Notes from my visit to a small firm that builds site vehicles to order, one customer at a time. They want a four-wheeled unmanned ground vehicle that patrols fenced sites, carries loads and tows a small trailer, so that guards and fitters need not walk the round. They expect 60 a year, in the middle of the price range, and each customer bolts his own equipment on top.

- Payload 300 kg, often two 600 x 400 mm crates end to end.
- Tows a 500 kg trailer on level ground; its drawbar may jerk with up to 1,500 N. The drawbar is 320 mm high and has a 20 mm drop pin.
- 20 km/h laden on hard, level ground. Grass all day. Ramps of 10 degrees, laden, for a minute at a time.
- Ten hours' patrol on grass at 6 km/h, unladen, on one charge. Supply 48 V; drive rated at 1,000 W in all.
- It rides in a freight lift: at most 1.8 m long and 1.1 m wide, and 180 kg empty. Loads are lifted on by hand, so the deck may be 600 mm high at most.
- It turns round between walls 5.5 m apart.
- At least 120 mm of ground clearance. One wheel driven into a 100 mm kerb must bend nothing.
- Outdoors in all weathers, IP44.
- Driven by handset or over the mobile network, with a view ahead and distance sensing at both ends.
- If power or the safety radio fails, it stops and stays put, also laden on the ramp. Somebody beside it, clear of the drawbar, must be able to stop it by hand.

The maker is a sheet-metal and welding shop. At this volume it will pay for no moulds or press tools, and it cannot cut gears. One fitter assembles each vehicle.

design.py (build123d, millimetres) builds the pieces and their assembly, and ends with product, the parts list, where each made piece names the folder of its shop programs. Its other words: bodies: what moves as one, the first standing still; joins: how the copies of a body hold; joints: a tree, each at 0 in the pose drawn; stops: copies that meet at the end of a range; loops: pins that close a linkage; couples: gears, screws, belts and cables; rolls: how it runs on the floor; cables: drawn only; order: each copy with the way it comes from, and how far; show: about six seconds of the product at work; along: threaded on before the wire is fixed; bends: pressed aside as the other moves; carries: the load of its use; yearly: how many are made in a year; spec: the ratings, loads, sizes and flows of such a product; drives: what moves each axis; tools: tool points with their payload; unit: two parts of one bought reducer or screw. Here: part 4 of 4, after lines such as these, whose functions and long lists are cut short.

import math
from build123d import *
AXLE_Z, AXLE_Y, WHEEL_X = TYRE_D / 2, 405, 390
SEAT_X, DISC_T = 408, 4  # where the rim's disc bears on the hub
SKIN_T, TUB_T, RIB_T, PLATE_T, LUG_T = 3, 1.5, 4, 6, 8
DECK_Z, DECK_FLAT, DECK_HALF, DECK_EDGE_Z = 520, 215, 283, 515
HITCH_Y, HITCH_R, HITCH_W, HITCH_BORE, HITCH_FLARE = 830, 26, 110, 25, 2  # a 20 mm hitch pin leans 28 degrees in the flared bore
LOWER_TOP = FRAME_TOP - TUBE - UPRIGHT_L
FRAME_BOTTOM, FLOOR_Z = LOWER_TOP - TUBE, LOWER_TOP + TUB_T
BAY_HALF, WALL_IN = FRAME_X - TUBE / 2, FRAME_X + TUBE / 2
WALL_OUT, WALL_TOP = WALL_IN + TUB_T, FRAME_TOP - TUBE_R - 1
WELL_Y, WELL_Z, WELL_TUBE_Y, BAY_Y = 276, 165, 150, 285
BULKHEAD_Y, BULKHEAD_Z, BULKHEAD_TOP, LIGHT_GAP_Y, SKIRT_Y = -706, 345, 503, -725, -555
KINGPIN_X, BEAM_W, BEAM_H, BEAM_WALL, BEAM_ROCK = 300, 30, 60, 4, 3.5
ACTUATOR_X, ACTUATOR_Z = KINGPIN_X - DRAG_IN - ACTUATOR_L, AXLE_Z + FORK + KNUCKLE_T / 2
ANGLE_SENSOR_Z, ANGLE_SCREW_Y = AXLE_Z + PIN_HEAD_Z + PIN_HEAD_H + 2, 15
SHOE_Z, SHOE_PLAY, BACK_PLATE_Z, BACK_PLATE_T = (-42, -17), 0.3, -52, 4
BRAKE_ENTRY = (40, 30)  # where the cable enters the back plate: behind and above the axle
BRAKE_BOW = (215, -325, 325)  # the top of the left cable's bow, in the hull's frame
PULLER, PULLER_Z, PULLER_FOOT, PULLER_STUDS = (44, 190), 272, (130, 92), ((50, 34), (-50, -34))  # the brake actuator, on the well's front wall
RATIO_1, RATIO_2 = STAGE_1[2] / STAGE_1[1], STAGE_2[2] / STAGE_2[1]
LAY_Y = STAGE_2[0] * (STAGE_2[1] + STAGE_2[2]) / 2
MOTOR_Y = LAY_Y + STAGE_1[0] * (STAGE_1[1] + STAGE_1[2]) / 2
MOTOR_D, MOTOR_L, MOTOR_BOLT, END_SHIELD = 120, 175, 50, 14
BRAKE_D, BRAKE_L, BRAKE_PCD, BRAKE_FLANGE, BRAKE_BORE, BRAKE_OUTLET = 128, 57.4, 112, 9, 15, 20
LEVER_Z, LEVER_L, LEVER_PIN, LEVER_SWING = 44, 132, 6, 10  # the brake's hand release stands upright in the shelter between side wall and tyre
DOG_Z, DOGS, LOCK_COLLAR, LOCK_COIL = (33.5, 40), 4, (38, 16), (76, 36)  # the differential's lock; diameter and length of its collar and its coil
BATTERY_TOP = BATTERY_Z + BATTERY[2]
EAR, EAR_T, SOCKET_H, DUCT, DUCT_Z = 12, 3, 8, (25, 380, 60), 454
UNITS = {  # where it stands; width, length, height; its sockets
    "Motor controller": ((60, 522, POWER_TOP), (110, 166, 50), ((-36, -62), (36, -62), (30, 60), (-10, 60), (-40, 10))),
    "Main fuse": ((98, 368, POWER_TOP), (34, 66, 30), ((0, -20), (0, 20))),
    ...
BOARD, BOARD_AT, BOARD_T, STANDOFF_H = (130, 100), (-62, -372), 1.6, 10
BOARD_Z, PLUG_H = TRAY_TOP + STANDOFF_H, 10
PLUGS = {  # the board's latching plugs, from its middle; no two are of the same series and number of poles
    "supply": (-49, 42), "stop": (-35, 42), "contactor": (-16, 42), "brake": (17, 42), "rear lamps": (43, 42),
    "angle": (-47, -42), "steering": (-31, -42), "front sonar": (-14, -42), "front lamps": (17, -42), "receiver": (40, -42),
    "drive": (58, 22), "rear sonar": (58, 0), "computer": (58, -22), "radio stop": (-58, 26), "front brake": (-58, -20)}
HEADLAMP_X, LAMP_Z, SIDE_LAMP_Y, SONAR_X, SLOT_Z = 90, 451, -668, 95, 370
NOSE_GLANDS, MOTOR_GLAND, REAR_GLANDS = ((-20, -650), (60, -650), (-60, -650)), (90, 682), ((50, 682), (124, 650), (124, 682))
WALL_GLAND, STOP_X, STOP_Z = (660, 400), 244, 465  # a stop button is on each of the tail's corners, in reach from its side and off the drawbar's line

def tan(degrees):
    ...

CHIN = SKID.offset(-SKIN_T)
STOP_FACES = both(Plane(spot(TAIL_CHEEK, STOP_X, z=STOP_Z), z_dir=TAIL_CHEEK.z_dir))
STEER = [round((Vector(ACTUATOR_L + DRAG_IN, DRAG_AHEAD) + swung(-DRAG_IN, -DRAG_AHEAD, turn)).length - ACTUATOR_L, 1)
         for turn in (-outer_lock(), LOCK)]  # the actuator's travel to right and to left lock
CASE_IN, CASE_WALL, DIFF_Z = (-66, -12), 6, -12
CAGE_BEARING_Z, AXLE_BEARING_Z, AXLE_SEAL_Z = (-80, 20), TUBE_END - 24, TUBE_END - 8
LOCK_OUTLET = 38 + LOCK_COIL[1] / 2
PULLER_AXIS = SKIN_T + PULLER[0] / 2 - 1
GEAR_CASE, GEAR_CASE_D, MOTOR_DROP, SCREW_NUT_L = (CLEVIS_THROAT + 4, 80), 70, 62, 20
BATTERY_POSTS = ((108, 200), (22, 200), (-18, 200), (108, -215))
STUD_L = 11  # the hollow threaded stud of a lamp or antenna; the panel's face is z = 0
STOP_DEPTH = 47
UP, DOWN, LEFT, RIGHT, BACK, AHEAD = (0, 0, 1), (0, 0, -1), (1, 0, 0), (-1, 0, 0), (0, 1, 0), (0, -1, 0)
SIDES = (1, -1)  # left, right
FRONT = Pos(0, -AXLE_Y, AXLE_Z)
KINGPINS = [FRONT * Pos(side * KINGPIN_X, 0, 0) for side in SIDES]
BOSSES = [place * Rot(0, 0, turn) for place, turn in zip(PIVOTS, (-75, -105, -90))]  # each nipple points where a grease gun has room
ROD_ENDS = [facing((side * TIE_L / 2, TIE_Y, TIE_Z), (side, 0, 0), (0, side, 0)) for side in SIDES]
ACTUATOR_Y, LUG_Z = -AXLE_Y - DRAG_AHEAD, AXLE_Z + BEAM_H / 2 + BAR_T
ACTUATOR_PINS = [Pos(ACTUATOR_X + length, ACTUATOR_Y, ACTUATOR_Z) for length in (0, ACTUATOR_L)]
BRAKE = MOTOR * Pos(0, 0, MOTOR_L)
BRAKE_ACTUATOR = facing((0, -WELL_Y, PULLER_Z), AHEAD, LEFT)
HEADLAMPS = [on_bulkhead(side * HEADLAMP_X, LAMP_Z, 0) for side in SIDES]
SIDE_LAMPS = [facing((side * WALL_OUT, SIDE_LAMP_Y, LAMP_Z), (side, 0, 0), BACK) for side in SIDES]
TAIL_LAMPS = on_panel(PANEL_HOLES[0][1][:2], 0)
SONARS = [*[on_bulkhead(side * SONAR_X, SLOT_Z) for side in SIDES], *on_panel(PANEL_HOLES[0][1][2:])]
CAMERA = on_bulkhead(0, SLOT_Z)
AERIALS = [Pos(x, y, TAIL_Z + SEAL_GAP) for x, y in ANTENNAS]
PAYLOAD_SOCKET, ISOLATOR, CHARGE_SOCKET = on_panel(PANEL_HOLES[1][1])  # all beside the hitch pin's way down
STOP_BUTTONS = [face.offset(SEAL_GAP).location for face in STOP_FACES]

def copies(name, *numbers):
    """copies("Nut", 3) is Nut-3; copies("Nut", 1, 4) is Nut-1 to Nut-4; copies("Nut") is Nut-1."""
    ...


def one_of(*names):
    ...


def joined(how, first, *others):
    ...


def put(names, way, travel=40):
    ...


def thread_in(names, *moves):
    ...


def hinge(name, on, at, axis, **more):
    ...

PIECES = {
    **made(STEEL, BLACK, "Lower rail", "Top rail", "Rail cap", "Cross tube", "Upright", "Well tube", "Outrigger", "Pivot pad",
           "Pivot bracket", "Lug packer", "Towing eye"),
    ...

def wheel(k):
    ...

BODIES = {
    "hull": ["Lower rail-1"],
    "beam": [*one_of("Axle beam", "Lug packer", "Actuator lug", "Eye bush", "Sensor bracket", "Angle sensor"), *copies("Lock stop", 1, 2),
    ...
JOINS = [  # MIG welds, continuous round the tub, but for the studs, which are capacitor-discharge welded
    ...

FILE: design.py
    *[join for k in (1, 2) for join in (
        *joined("crimp", f"Top rail-{k}", *copies("Rivet nut", 6 * k - 5, 6 * k)),
        *joined("glue", f"Battery strap-{k}", *copies("Strap pad", 2 * k - 1, 2 * k)),
        *joined("press", f"Battery strap-{k}", *copies("Clinch stud", 2 * k - 1, 2 * k)),
        *joined("press", f"Front hub-{k}", f"Hub bearing outer ring-{k}"),
        *joined("glue", f"Well tube-{k}", f"Battery mat-{k}"),
        *joined("glue", f"Side wall-{k}", *copies("Battery chock", 2 * k - 1, 2 * k)))],
    *[join for k in (1, 2, 3) for join in joined("press", f"Pivot boss-{k}", *copies("Flanged bush", 2 * k - 1, 2 * k))],
    *joined("press", "Actuator lug-1", "Eye bush-1"),
    *joined("press", "Left knuckle-1", "Eye bush-2"),
]

JOINTS = [
    hinge("beam", "hull", FRONT.position, BACK, range=[-BEAM_ROCK, BEAM_ROCK], holds_by="load"),
    hinge("actuator", "beam", ACTUATOR_PINS[0].position, UP),
    {"name": "steer", "type": "slide", "on": "actuator", "moves": "steer", "at": [ACTUATOR_X + 240, ACTUATOR_Y, ACTUATOR_Z], "axis": list(LEFT), "range": STEER},
    *[joint for k, (side, name) in enumerate(zip(SIDES, ("left", "right"))) for joint in (
        hinge(f"{name} kingpin", "beam", KINGPINS[k].position, UP),
        hinge(f"front {name} wheel", f"{name} kingpin", (side * WHEEL_X, -AXLE_Y, AXLE_Z), LEFT),
        hinge(f"rear {name} wheel", "hull", (side * AXLE_BEARING_Z, AXLE_Y, AXLE_Z), LEFT))],
    *[hinge(name, "hull", (DIFF_Z, AXLE_Y + y, AXLE_Z), LEFT) for name, y in (("differential", 0), ("layshaft", LAY_Y), ("rotor", MOTOR_Y))],
    hinge("tie rod", "left kingpin", ROD_ENDS[0].position, UP),
    hinge("brake release", "hull", (BRAKE * Pos(0, 0, LEVER_Z)).position, BACK, range=[0, LEVER_SWING], holds_by="hand"),
]

OUT = {1: LEFT, 2: RIGHT}
IN = {1: RIGHT, 2: LEFT}
ORDER = [
    put(copies("Lower rail", 1, 2), UP),
    put(copies("Cross tube", 1, 6), UP),
    put([*copies("Axle hanger", 1, 2), *copies("Stop post", 1, 2), *copies("Pivot pad", 1, 2), "Towing eye-1"], DOWN),
    put(["Battery well-1"], DOWN),
    put(copies("Well tube", 1, 2), LEFT, 360),
    put(["Front floor-1", "Rear floor-1"], UP),
    put(copies("Upright", 1, 8), UP),
    put(copies("Weld stud", 5, 12), UP),
    put(copies("Top rail", 1, 2), UP),
    put(copies("Cross tube", 7, 8), UP),
    put(copies("Rail cap", 1, 4), AHEAD),
    put(copies("Rail cap", 5, 8), BACK, 80),
    put(["Bulkhead-1"], AHEAD),
    *[put([f"Side wall-{k}"], OUT[k]) for k in OUT],
    *[put(copies("Outrigger", 4 * k - 3, 4 * k), OUT[k]) for k in OUT],
    *[put([f"Axle guide-{k}"], OUT[k]) for k in OUT],  # in a jig that stands for the beam, screwed to the pivot pads
    put(["Belly plate-1"], DOWN),
    put(copies("Belly runner", 1, 4), DOWN, 60),
    put(copies("Weld stud", 15, 16), AHEAD),
    put(["Chin-1"], CHIN.z_dir),
    {"group": "nose", "steps": [put(["Upper nose-1"], UP), put(["Lower nose-1"], DOWN, 80), put(["Lens retainer-1"], BACK, 200), put(["Nose lip-1"], BACK, 200),
                                put(["Left brow-1", "Right brow-1"], UP)]},
    put(["@nose"], AHEAD, 220),
    {"group": "tail", "steps": [put(["Tail shell-1"], UP), put(["Tail top-1"], AHEAD, 200)]},
    put(["@tail"], BACK, 200),
    put(copies("Stop ring", 1, 12), UP),
    put(copies("Rivet nut", 1, 12), UP),
    put(copies("Tail rivet nut", 1, 6), BACK),
    put(copies("Bump stop", 1, 2), DOWN),
    put(["Light lens-1"], (0, -1, -0.05), 160),
    thread_in(copies("Headlamp", 1, 2), (0, -STUD_L - 1, 0), (0, 0, 100)),
    *[thread_in([f"Front indicator-{k}"], Vector(OUT[k]) * (STUD_L + 1), (0, 98, 0), (0, 0, -320)) for k in OUT],
    put(copies("Panel seal 16", 1, 3), AHEAD, 100),
    thread_in(copies("Panel seal 16", 4, 6), (0, 0, -32), (0, 80, 0), (0, 0, -200)),
    put([*copies("Panel seal 16", 7, 9), "Panel seal 20-1"], DOWN, 200),
    *[put([name], OUT[k], 150) for k in OUT for name in (f"Panel seal 16-{k + 9}", f"Small gland-{k + 6}")],
    put(copies("Panel seal 16", 14, 15), UP),
    put([*copies("Ultrasonic sensor", 1, 2), "Camera-1"], AHEAD, 100),
    put(one_of("Satellite antenna", "Cellular antenna"), UP),
    thread_in(copies("Small gland", 1, 3), (0, 0, -32), (0, 80, 0), (0, 0, -200)),
    put([*copies("Small gland", 4, 6), "Large gland-1"], DOWN, 200),
    thread_in([*copies("Panel nut M16", 1, 2), *copies("Panel nut M16", 5, 7)], (0, 45, 0), (0, 0, 12), (0, 130, 0), (0, 0, 170)),
    *[thread_in([f"Panel nut M16-{k + 2}"], Vector(IN[k]) * 50, (0, 140, 0), (0, 0, 100)) for k in IN],
    thread_in(copies("Panel nut M16", 8, 10), (0, 0, 50), (0, 120, 0), (0, 0, 140)),
    put([*copies("Panel nut M16", 11, 13), "Panel nut M20-1"], UP, 170),
    *[thread_in([f"Panel nut M16-{k + 13}"], Vector(IN[k]) * 50, (0, 0, 140)) for k in IN],
    thread_in(copies("Panel nut M16", 20, 21), (0, 0, -70), (0, 80, 0)),
    *[step for k, face in enumerate(STOP_FACES, 1) for step in (
        put([f"Panel seal 22-{k + 3}"], face.z_dir, 60),
        put([f"Stop button-{k}"], face.z_dir, 60),
        thread_in([f"Panel nut M22-{k + 3}"], face.z_dir * -STOP_DEPTH, (0, 0, -160)))],
    {"group": "tail panel", "steps": [
        put(["Tail panel-1"], UP),
        put([*copies("Panel seal 16", 12, 13), *copies("Panel seal 22", 1, 3)], BACK),
        put([*copies("Tail lamp", 1, 2), *copies("Ultrasonic sensor", 3, 4), *one_of("Payload socket", "Isolator", "Charge socket")], BACK, 60),
        put([*copies("Panel nut M16", 16, 19), *copies("Panel nut M22", 1, 3)], AHEAD, 60)]},
    put(["Tail gasket-1"], BACK),
    put(["@tail panel"], BACK, 80),
    put(copies("Panel screw", 1, 6), BACK),
    {"group": "skid", "steps": [put(["Skid plate-1"], UP), put(copies("Weld stud", 1, 4), -CHIN.z_dir)]},
    put(["@skid"], CHIN.z_dir, 150),
    thread_in(copies("Nut M8", 1, 4), CHIN.z_dir * -16, (0, 100, 0), (0, 0, -200)),
    put(one_of("Front left fender", "Rear left fender"), (1, 0, 0.1), 200),
    put(one_of("Front right fender", "Rear right fender"), (-1, 0, 0.1), 200),
    *[step for k in OUT for step in (
        put([*copies("Fender bolt", 3 * k - 2, 3 * k), *copies("Fender bolt", 3 * k + 4, 3 * k + 6)], OUT[k]),
        put([*copies("Nut M6", 3 * k - 2, 3 * k), *copies("Nut M6", 3 * k + 4, 3 * k + 6)], IN[k]))],
    put(["Power plate-1", *copies("Rubber mount", 1, 4)], UP, 180),
    put(copies("Nut M8", 9, 12), UP, 180),
    put(copies("Floor seal", 1, 4), DOWN, 15),
    put(copies("Floor screw", 1, 4), DOWN, 15),
    thread_in(["Brake actuator-1"], (0, -20, 0), (0, 0, -200)),
    thread_in(copies("Nut M8", 15, 16), (0, -50, 0), (0, 0, -200)),
    put(copies("Guide slipper", 1, 4), DOWN, 100),
    *[step for k in OUT for step in (put(copies("Slipper screw", 2 * k - 1, 2 * k), OUT[k]), put(copies("Nut M5", 2 * k + 3, 2 * k + 4), IN[k]))],
    {"group": "rear axle", "steps": [
        put([*one_of("Transaxle case", "Differential", "Lock collar", "Layshaft", "Input pinion", "Left half shaft", "Right half shaft"),
             *copies("Gear bearing", 1, 4), *[name for piece in ("Differential bearing", "Axle bearing", "Axle seal") for name in copies(piece, 1, 2)]], UP),
        put([*one_of("Motor housing", "Motor stator", "Motor rotor"), *copies("Motor bearing", 1, 2)], LEFT),
        put(copies("Motor screw", 1, 4), LEFT, 200),
        put(one_of("Brake body", "Brake disc", "Brake lever"), LEFT),
        put(copies("Brake screw", 1, 3), LEFT, 80),
        put(["Gear guard-1"], DOWN, 60),
        put(copies("Guard screw", 1, 2), DOWN),
        put(["Hub key-1", "Hub key-3"], BACK),
        put(["Hub key-2", "Hub key-4"], AHEAD),
        *[put([name], OUT[k], 70) for k in OUT for name in (f"Rear hub-{k}", f"Hub washer-{k + 2}", f"Hub nut-{k + 2}")]]},
    put(["@rear axle"], DOWN, 200),
    put(copies("Axle bolt", 1, 4), DOWN),
    *[thread_in(copies("Nut M10", 2 * k + 1, 2 * k + 2), (0, 0, 18), Vector(OUT[k]) * 350) for k in OUT],
    {"group": "front axle", "steps": [
        put(["Axle beam-1"], UP),
        *[put([f"Pivot boss-{k}"], OUT[k]) for k in OUT],
        put(["Pivot boss-3"], AHEAD, 80),
        put(copies("Lock stop", 1, 2), DOWN),
        put(["Lug packer-1", *copies("Weld stud", 13, 14)], UP),
        put(["Actuator lug-1"], UP),
        put(["Flanged bush-1", "Flanged bush-3", "Eye bush-1"], UP),
        put(["Flanged bush-2", "Flanged bush-4"], DOWN),
        put(["Flanged bush-5"], AHEAD),
        put(["Flanged bush-6"], BACK),
        *[put([f"Grease nipple-{k}"], (place * Pos(1, 0, 0)).position - place.position) for k, place in enumerate(BOSSES, 1)],
        *[step for k, name in ((1, "Left"), (2, "Right")) for step in (
            {"group": f"knuckle {k}", "steps": [put([f"{name} knuckle-1"], UP), put([f"Spindle-{k}"], OUT[k]), *[put(["Eye bush-2"], UP)] * (k == 1),
                                                put([f"Brake plate-{k}"], OUT[k], 90), put(copies("Anchor screw", 2 * k - 1, 2 * k), IN[k])]},
            put([f"@knuckle {k}"], OUT[k], 120))],
        put(copies("Shim ring", 1, 4), AHEAD, 160),
        put(copies("Pivot pin", 1, 2), UP, 140),
        put(copies("Nut M12", 1, 2), DOWN),
        put(["Pivot bracket-1"], UP, 80),
        put(copies("Shim ring", 5, 6), DOWN, 60),
        put(["Pivot pin-3"], AHEAD, 140),
        put(["Nut M12-3"], BACK),
        put(["Sensor magnet-1"], UP),
        put(["Sensor bracket-1"], UP),
        put([*copies("Nut M8", 13, 14), "Angle sensor-1"], UP),
        put(copies("Sensor screw", 1, 2), UP),
        {"group": "tie rod", "steps": [
            put(["Tie rod-1"], UP),
            *[step for k in OUT for step in (put([f"Jam nut-{k}"], OUT[k]), put([f"Rod end-{k}", f"Rod end ball-{k}"], OUT[k]))]]},
        put(["@tie rod"], UP, 120),
        put(copies("Tie bolt", 1, 2), UP, 50),
        put(copies("Nut M12", 4, 5), DOWN),
        put(one_of("Actuator case", "Actuator rod"), AHEAD, 80),
        put(copies("Shoulder screw", 1, 2), UP, 60),
        put(copies("Nut M10", 1, 2), DOWN),
        *[step for k in OUT for step in (
            {"group": f"hub {k}", "steps": [
                put([f"Front hub-{k}"], UP),
                put([f"Hub bearing inner ring-{k}", f"Hub bearing outer ring-{k}"], IN[k], 60),
                put([f"Circlip-{k}"], IN[k])]},
            *[put([name], OUT[k], 90) for name in (f"@hub {k}", f"Hub washer-{k}", f"Hub nut-{k}", f"Brake drum-{k}")])]]},
    put(["@front axle"], DOWN, 200),  # the guides square the beam before the bracket's screws are tightened
    put(copies("Bracket screw", 1, 4), DOWN, 180),
    *[put(names, OUT[2 - k % 2], 160) for k in (1, 2, 3, 4) for names in (wheel(k)[:2], wheel(k)[2:3], wheel(k)[3:])],
    put(["Electronics tray-1"], UP, 160),
    put([*copies("Tray screw", 1, 4), *copies("Standoff", 1, 6)], UP, 160),
    put([*one_of(*UNITS), "Controller board-1"], UP, 180),
    put([*copies("Unit screw", 1, 2 * len(UNITS)), *copies("Board screw", 1, 6)], UP, 180),
    *[thread_in([f"Cable duct-{k}"], Vector(IN[k]) * 40, (0, 0, 120)) for k in IN],
    put(copies("Battery mat", 1, 2), UP, 340),
    *[thread_in(copies("Battery chock", 2 * k - 1, 2 * k), (0, 0, 10), Vector(IN[k]) * 50, (0, 0, 340)) for k in IN],
    put(copies("End chock", 1, 4), UP, 360),
    put(["Battery-1"], UP, 340),
    *[step for k in OUT for step in (
        {"group": f"strap {k}", "steps": [put([f"Battery strap-{k}"], UP), put(copies("Clinch stud", 2 * k - 1, 2 * k), DOWN),
                                          put(copies("Strap pad", 2 * k - 1, 2 * k), DOWN, 100)]},
        put([f"@strap {k}"], UP, 180))],
    put([*copies("Nut M8", 5, 8), "Instrument tray-1"], UP, 180),
    put([*copies("Nut M5", 1, 4), "Deck gasket-1"], UP, 100),
    {"group": "lid", "steps": [put(["Deck-1"], UP), put(copies("Deck stiffener", 1, 2), DOWN)]},
    put(["@lid"], UP),
    put(one_of("Left deck rail", "Right deck rail"), UP),
    put(copies("Rail screw", 1, 12), UP),
]


def lead(d, colour, z, start, *via, end, body="hull"):
    """A cable. It rises from a socket to height z and runs by way of the corners (x, y) to its end: down into
    another socket, or along a list of points, of which those past a gland may lie on a moving body. Bends are 3.2 d."""
    tail = end if isinstance(end, list) else [(end.X, end.Y, z), end]
    corners = [Vector(p) for p in (start, (start.X, start.Y, z), *[(x, y, z) for x, y in via], *tail)]
    ways = [(q - p).normalized() for p, q in zip(corners, corners[1:])]
    points = [(corners[0], ways[0])]
    for corner, before, after in zip(corners[1:], ways, ways[1:]):
        reach = 3.2 * d * tan(before.get_angle(after) / 2)
        points += [(corner - before * reach, before), (corner + after * reach, after)] if reach > 0.5 else [(corner, after)]
    points.append((corners[-1], ways[-1]))
    return {"d": d, "finish": f"{colour} plastic",
            "through": [[body if k >= len(points) - 3 else "hull", [round(v, 1) for v in point], [round(v, 3) for v in way]]
                        for k, (point, way) in enumerate(points)]}


def socket(unit, k, aside=0):
    (x, y, z), (_, _, height), sockets = UNITS[unit]
    return Vector(x + sockets[k][0] + aside, y + sockets[k][1], z + height + SOCKET_H)


def plug(name, aside=0):
    return Vector(BOARD_AT) + Vector(PLUGS[name]) + Vector(aside, 0, BOARD_Z + BOARD_T + PLUG_H)


def back_of(place, depth, run=30, aside=0):
    """The last run of a cable into the back of a lamp, sensor or switch."""
    return [(place * Pos(aside, 0, -z)).position for z in (depth + run, depth)]


def duct(side, way=1):
    """Round the uprights and through the duct on that side wall, clear of the battery's way out; way = -1 runs forward."""
    inner, outer = side * (BAY_HALF - 16), side * (WALL_IN - DUCT[0] / 2)
    return [(inner, -BAY_Y), (outer, 60 - BAY_Y), (outer, BAY_Y - 60), (inner, BAY_Y)][::way]


PLUS, MINUS, CHARGE, GAUGE = (Vector(x, y, BATTERY_TOP + SOCKET_H) for x, y in BATTERY_POSTS)
TERMINALS_Y, BRAKE_LEAD = AXLE_Y + MOTOR_Y + MOTOR_D / 2 + 8, (BRAKE * Pos(BRAKE_D / 2 + 8, 0, BRAKE_OUTLET)).position
ACTUATOR_LEAD = ACTUATOR_PINS[0].position + (sum(GEAR_CASE) / 2, -GEAR_CASE_D / 2, -MOTOR_DROP / 2)


def down_through(gland, z, panel=LOWER_TOP):
    return [(*gland, z), (*gland, panel + 8), (*gland, panel - 20)]


def to_motor(gland, z):
    return [*down_through(gland, z), (*gland, AXLE_Z), (gland[0], TERMINALS_Y, AXLE_Z)]


def through_wall(side, z):
    """From the end of a duct down to the gland in that side wall, and out through it."""
    y, low = WALL_GLAND
    return [(side * (BAY_HALF - 22), y - 60, z), (side * (BAY_HALF - 22), y, low), *[(side * (WALL_OUT + out), y, low) for out in (-10, 26, 46)]]

def brake_cable(side, body):
    """A Bowden cable from the brake actuator, behind the axle guide, to that front wheel; it enters the rim close to the kingpin.
    Its upward bow is the slack that the outer lock takes up."""
    y, entry = -WELL_Y - PULLER_AXIS, (side * (SEAT_X + BACK_PLATE_Z - 12), BRAKE_ENTRY[0] - AXLE_Y, AXLE_Z + BRAKE_ENTRY[1])
    return {"d": 5, "finish": "black plastic",
            "through": [["hull", [side * (PULLER[1] / 2 + 10), y, PULLER_Z], [side, 0, 0]], ["hull", [side * BRAKE_BOW[0], *BRAKE_BOW[1:]], [side, -0.4, 0]],
                        [body, [entry[0] - side * 20, *entry[1:]], [side, 0, 0]], [body, list(entry), [side, 0, 0]]]}


STOP_LEADS, PULLER_LEAD = [back_of(place, STOP_DEPTH, 18) for place in STOP_BUTTONS], (BRAKE_ACTUATOR * Pos(-58, 30, PULLER_AXIS - 5)).position
UNDER_FRAME = FRAME_BOTTOM - 10
ANGLE_LEAD_Y = ACTUATOR_Y - 30  # the sensor's lead passes under the rail ahead of the actuator, and crosses it outside the rail

# Supply rails
#   48 V traction: battery (48 V, 100 Ah) > main fuse 100 A > isolator > contactor > motor controller; 25 A, 80 A peak; 16 mm2, minus not switched
#   48 V auxiliary: contactor's input stud > fuse block > 24 V converter (5 A), 12 V converter (3 A) and payload socket (5 A); 2.5 mm2.
#     It stays live when a stop button is pressed
#   48 V steering: fuse block (10 A) > steering relay > steering driver; 5 A, and 6 A at the driver's limit, which is 3000 N; 2 x 1.5 mm2.
#     It passes no converter, so a stalled actuator can't pull the controls down
#   48 V charging: charge socket > charge fuse 30 A > the battery's protection board; 20 A; 2 x 4 mm2
#   24 V, 8 A: 24 V converter > controller board (4.1 A: lamps, brakes, coils, radio stop; 5.1 A while the front brakes wind off); 2 x 1.5 mm2
#   12 V, 6 A: 12 V converter > computer (1.7 A) and router (0.6 A) > modem, over Ethernet
#   5 V, 0.5 A: regulator on the controller board > processor, four ultrasonic sensors, angle sensor, radio receiver; the camera is fed by USB
# Drivers and inputs
#   Traction motor: motor controller, 3 x 6 mm2 through the large gland; its three Hall sensors and its thermistor go back to the motor controller,
#     which cuts the current back on a hot winding, takes throttle and direction from plug "drive" and returns the speed pulses there
#   Motor brake (24 V, 1.25 A) and the coil that opens the differential's lock (0.5 A): a transistor each, plug "brake".
#     The lock shuts at every stop, and whenever the controller finds a wheel spinning
#   Front brakes: plug "front brake" feeds their actuator's motor (1 A), and a transistor its holding clutch (0.3 A).
#     The release switches of both brakes lie in series, and either keeps the drive off
#   Coils of contactor and steering relay (0.4 A): a transistor, plug "contactor", which also reads the contactor's auxiliary contact
#   Steering actuator: steering driver, 2 x 1.5 mm2 through a nose gland; pulse width, direction and enable come from plug "steering",
#     and the current goes back there, so that the controller lets off against a kerb or a lock stop
#   Angle sensor on the left kingpin: plug "angle". Ultrasonic sensors: plugs "front sonar" and "rear sonar". Lamps: plugs "front lamps" and "rear lamps"
#   Radio receiver: plug "receiver". Computer: plug "computer". Battery: charge, current and temperature go to the computer by RS-485
#   A coaxial lead runs from the computer, the modem, the router, the receiver and the radio stop to the antennas; Ethernet runs to the payload socket
#   Stop chain, 2.5 A, two channels: both stop buttons (plug "stop") and the radio stop (plug "radio stop") lie in series in the feed and again in the
#     return of both brakes, the lock, the contactor and the steering relay. A watchdog on the board breaks that return 0.2 s after the processor's
#     last pulse. None of these needs the processor; it reads each channel, and after a stop it switches on again only at the operator's reset
#   There is no fan: the motor controller and the converters give their heat to the power plate and the floor
#   Each cable ends in a latching plug of its own kind or a ring lug; these, and the single cores, are left off
CABLES = [
    # 48 V
    lead(8, "red", 470, PLUS, end=socket("Main fuse", 0)),
    lead(8, "red", 436, socket("Main fuse", 1), (124, 440), (124, 600), (70, 630), end=back_of(ISOLATOR, 38, 50, -5)),
    lead(8, "red", 452, socket("Contactor", 0, 3), (68, 480), (68, 600), (32, 650), end=back_of(ISOLATOR, 38, 40, 5)),
    lead(8, "red", 450, socket("Contactor", 1), end=socket("Motor controller", 0)),
    lead(8, "black", 482, MINUS, end=socket("Motor controller", 1, 3)),
    lead(8, "orange", 484, CHARGE, end=socket("Charge fuse", 0)),
    lead(8, "orange", 484, socket("Charge fuse", 1), (-36, 620), end=back_of(CHARGE_SOCKET, 26, 60)),
    lead(4, "red", 464, socket("Contactor", 0, -4), end=socket("Fuse block", 0)),
    lead(4, "black", 440, socket("Motor controller", 1, -4), end=socket("Fuse block", 1)),
    lead(6, "grey", 426, socket("Fuse block", 2), end=socket("Steering relay", 1, -3.5)),
    lead(6, "grey", 441, socket("Steering relay", 1, 3.5), (-30, 380), *duct(-1, -1), (-126, -440), end=socket("Steering driver", 0)),
    lead(6, "grey", 434, socket("Fuse block", 3), (-56, 540), end=socket("24 V converter", 0)),
    lead(6, "grey", 424, socket("Fuse block", 4), end=socket("12 V converter", 0)),
    lead(5, "grey", 430, socket("Fuse block", 5), (0, 670), end=back_of(PAYLOAD_SOCKET, 26, 24, 4)),
    # 24 V and 12 V
    lead(6, "grey", 434, socket("24 V converter", 1), *duct(-1, -1), end=plug("supply")),
    lead(6, "grey", 458, socket("12 V converter", 1), (-34, 440), (-34, 340), (10, 310), *duct(1, -1), end=socket("Computer", 0)),
    lead(4, "grey", 436, socket("12 V converter", 2), (-44, 430), (-40, 320), (20, 300), *duct(1, -1), (130, -400), end=socket("Router", 2)),
    # Motor phases, Hall sensors and thermistor, brakes, coils, throttle and stop chain
    lead(12, "black", 461, socket("Motor controller", 2), end=to_motor(MOTOR_GLAND, 461)),
    lead(6, "grey", 470, socket("Motor controller", 3), end=to_motor(REAR_GLANDS[0], 470)),
    lead(5, "black", 451, plug("brake", 3), (40, -300), *duct(1),
         end=[*down_through(REAR_GLANDS[2], 451), (*REAR_GLANDS[2], AXLE_Z), (BRAKE_LEAD.X, REAR_GLANDS[2][1], AXLE_Z), BRAKE_LEAD]),
    lead(4, "black", 438, plug("brake", -3), (30, -304), *duct(1), (124, 600),
         end=[*down_through(REAR_GLANDS[1], 438), (*REAR_GLANDS[1], UNDER_FRAME), *[(LOCK_OUTLET, AXLE_Y, z) for z in (UNDER_FRAME, AXLE_Z + LOCK_COIL[0] / 2 + 8)]]),
    lead(5, "black", 432, plug("front brake"), (-134, -470), (-110, -580),
         end=[*down_through(NOSE_GLANDS[2], 432, BULKHEAD_Z), (*NOSE_GLANDS[2], 302), (-122, -580, UNDER_FRAME + 5), (-122, -370, UNDER_FRAME + 5),
              (-122, PULLER_LEAD.Y, PULLER_LEAD.Z), PULLER_LEAD]),
    brake_cable(1, "left kingpin"),
    brake_cable(-1, "right kingpin"),
    lead(4, "black", 447, plug("contactor"), *duct(-1), end=socket("Contactor", 2, 3)),
    lead(3, "black", 436, socket("Contactor", 2, -3), (-4, 356), (-4, 440), end=socket("Steering relay", 0)),
    lead(5, "grey", 470, plug("drive"), *duct(-1), end=socket("Motor controller", 4)),
    *[lead(4, "yellow", z, plug("stop", 3 * side), *via, *duct(side), end=[*through_wall(side, z), (tail[0].X, tail[0].Y, STOP_Z - 35), *tail])
      for side, z, via, tail in zip(SIDES, (429, 452), (((-60, -306), (40, -302)), ()), STOP_LEADS)],
    lead(6, "yellow", 462, plug("radio stop"), *duct(-1), end=socket("Radio stop", 0)),
    # Lamps, ultrasonic sensors and camera
    *[lead(4, "black", 465, plug("rear lamps", 4 * side), (side * 60, -305), *duct(side), (side * 130, 680), end=back_of(place, STUD_L))
      for side, place in zip(SIDES, TAIL_LAMPS)],
    *[lead(4, "grey", z, plug("rear sonar", 2 * side), (side * 30 - 6, -312), *duct(side), (side * 132, 560), (side * 134, 640),
           end=[(side * 134, 700, 410), *back_of(place, 26, 16)])
      for side, z, place in zip(SIDES, (444, 477), SONARS[2:])],
    *[lead(4, "black", z, plug("front lamps", 2 * side), (side * 60, -600), end=back_of(place, STUD_L))
      for side, z, place in zip(SIDES, (456, 462), HEADLAMPS)],
    *[lead(3, "black", z, plug("front lamps", 6 * side), (side * 40, -520), (side * 112, -600), end=back_of(place, STUD_L))
      for side, z, place in zip(SIDES, (472, 476), SIDE_LAMPS)],
    *[lead(4, "grey", z, plug("front sonar", 3 * side), (side * 12 - 56, -470), (side * SONAR_X, -600), end=back_of(place, 26, 40))
      for side, z, place in zip(SIDES, (450, 452), SONARS[:2])],
    lead(4, "black", 480, socket("Computer", 3), (0, -600), end=back_of(CAMERA, 34, 40)),
    # Data and antennas
    lead(4, "grey", 452, plug("computer"), end=socket("Computer", 1)),
    lead(4, "grey", 486, GAUGE, end=socket("Computer", 5)),
    lead(6, "blue", 460, socket("Computer", 2), end=socket("Router", 0)),
    lead(6, "blue", 440, socket("Router", 1), end=socket("Modem", 0)),
    lead(5, "blue", 470, socket("Router", 4), (90, -380), *duct(1), (112, 560), (108, 690), end=back_of(PAYLOAD_SOCKET, 26, 30, -4)),
    lead(3, "black", 476, socket("Computer", 4), *duct(1), (110, 680), end=back_of(AERIALS[0], STUD_L, 20, 2)),
    lead(3, "black", 478, socket("Radio stop", 1), (-60, 600), (20, 690), end=back_of(AERIALS[0], STUD_L, 16, -2)),
    lead(3, "black", 481, socket("Modem", 1), *duct(-1), (-100, 600), end=back_of(AERIALS[1], STUD_L, 16, -4)),
    lead(3, "black", 481, socket("Router", 3), (126, -440), *duct(1), (122, 640), end=back_of(AERIALS[1], STUD_L, 16, 4)),
    lead(3, "grey", 418, plug("receiver"), (-30, -445), end=socket("Radio receiver", 0)),
    lead(3, "black", 458, socket("Radio receiver", 1), *duct(-1), (-84, 600), end=back_of(AERIALS[1], STUD_L, 24)),
    # Steering
    lead(4, "grey", 438, plug("steering"), end=socket("Steering driver", 1)),
    lead(6, "black", 442, socket("Steering driver", 2), body="actuator",
         end=[*down_through(NOSE_GLANDS[0], 442, BULKHEAD_Z), (*NOSE_GLANDS[0], 296), (-50, -615, 270), ACTUATOR_LEAD + (0, -30, 0), ACTUATOR_LEAD]),
    lead(4, "grey", 424, plug("angle"), (-112, -560), (50, -575), body="beam",
         end=[*down_through(NOSE_GLANDS[1], 424, BULKHEAD_Z), (*NOSE_GLANDS[1], 304), (76, ANGLE_LEAD_Y, UNDER_FRAME), (195, ANGLE_LEAD_Y, UNDER_FRAME),
              (205, -525, 345), (250, -AXLE_Y, ANGLE_SENSOR_Z + 10), (KINGPIN_X - 10, -AXLE_Y, ANGLE_SENSOR_Z + 10)]),
]

# 6.4 and 18 N m through 26 to 1 at 93 %, up to 5 km/h; 20 km/h is 5700 rpm at the motor. The laden rover needs 96 N m on level grass and 155 on a
# slope of 10 %, which it gives without a pause, and 244 on 10 degrees, which it gives for minutes. With the trailer too it needs 72 on a level road
AXLE_TORQUE, AXLE_PEAK, AXLE_SPEED = 155, 435, 1320
STEER_FORCE = 2500

product = {
    "name": "DronesHub four-wheeled unmanned ground vehicle",
    "yearly": 60,
    "pieces": PIECES,
    "bodies": BODIES,
    "joins": JOINS,
    "joints": JOINTS,
    "stops": [*[{"joint": "beam", "at": at, "between": ["Axle beam-1", f"Stop post-{k}"]} for k, at in ((1, -BEAM_ROCK), (2, BEAM_ROCK))],
              *[{"joint": "steer", "at": at, "between": [f"{name} knuckle-1", f"Lock stop-{k}"]} for k, name, at in ((1, "Left", STEER[1]), (2, "Right", STEER[0]))]],
    "bends": [[name, "Axle beam-1"] for name in copies("Bump stop", 1, 2)],
    "loops": [{"between": ["steer", "left kingpin"], "at": list(ACTUATOR_PINS[1].position), "axis": list(UP)},
              {"between": ["tie rod", "right kingpin"], "at": list(ROD_ENDS[1].position), "axis": list(UP)}],
    "couples": [*[{"follows": f"rear {name.lower()} wheel", "drive": "differential", "ratio": 1,
                   "between": [f"{name} half shaft-1", "Differential-1"], "unit": True}
                  for name in ("Left", "Right")],  # in a turn the two wheels differ and their mean follows the cage
                {"follows": "layshaft", "drive": "differential", "ratio": -RATIO_2, "between": ["Layshaft-1", "Differential-1"], "unit": True},
                {"follows": "rotor", "drive": "layshaft", "ratio": -RATIO_1, "between": ["Input pinion-1", "Layshaft-1"], "unit": True}],
    "drives": [{"joint": "differential", "by": ["Motor stator-1", "Motor rotor-1"], "rated": AXLE_TORQUE, "peak": AXLE_PEAK,
                "speed": AXLE_SPEED, "brake": True},
               {"joint": "steer", "by": ["Actuator case-1", "Actuator rod-1"], "rated": STEER_FORCE, "peak": 3000, "speed": 35}],
    "rolls": {"along": list(AHEAD), "wheels": [[f"{name} wheel", f"Tyre-{k}"]
                                               for k, name in enumerate(("front left", "front right", "rear left", "rear right"), 1)],
              "driven_by": "rear left wheel"},
    "tools": [{"on": "Deck-1", "at": [0, 0, DECK_Z + PLATE_T], "payload_kg": 300}],
    "carries": [{"on": one_of("Left deck rail", "Right deck rail"), "newtons": 2950}],
    "cables": CABLES,
    "order": ORDER,
    "show": [{"light": True, "seconds": 0.5},
             {"move": {"differential": 240}, "seconds": 1.2},
             {"move": {"steer": STEER[1]}, "seconds": 1.7},
             {"move": {"steer": STEER[0]}, "seconds": 2.8},
             {"move": {"steer": 0}, "seconds": 1.1},
             {"move": {"differential": 0}, "seconds": 1.2}],
    "spec": {"size": [1600, None, 526], "grams": 180000, "volts": 48, "watts": 1000,
             "run_hours": 10, "ip": 44,  # watts: the motor's rating; a patrol draws 480 on average
             "work": [{"drive": "steer", "by": "motor", "out": "left kingpin", "travel": 51,
                       "newtons": 160000, "rated": STEER_FORCE}],  # 30 degrees one way and 21 the other, with both tyres scrubbing under the payload
             "loads": [{"on": "Towing eye-1", "newtons": 1500, "way": list(BACK),
                        "at": [0, HITCH_Y, FRAME_BOTTOM]}]},  # a trailer of 500 kg at 0.3 g
}
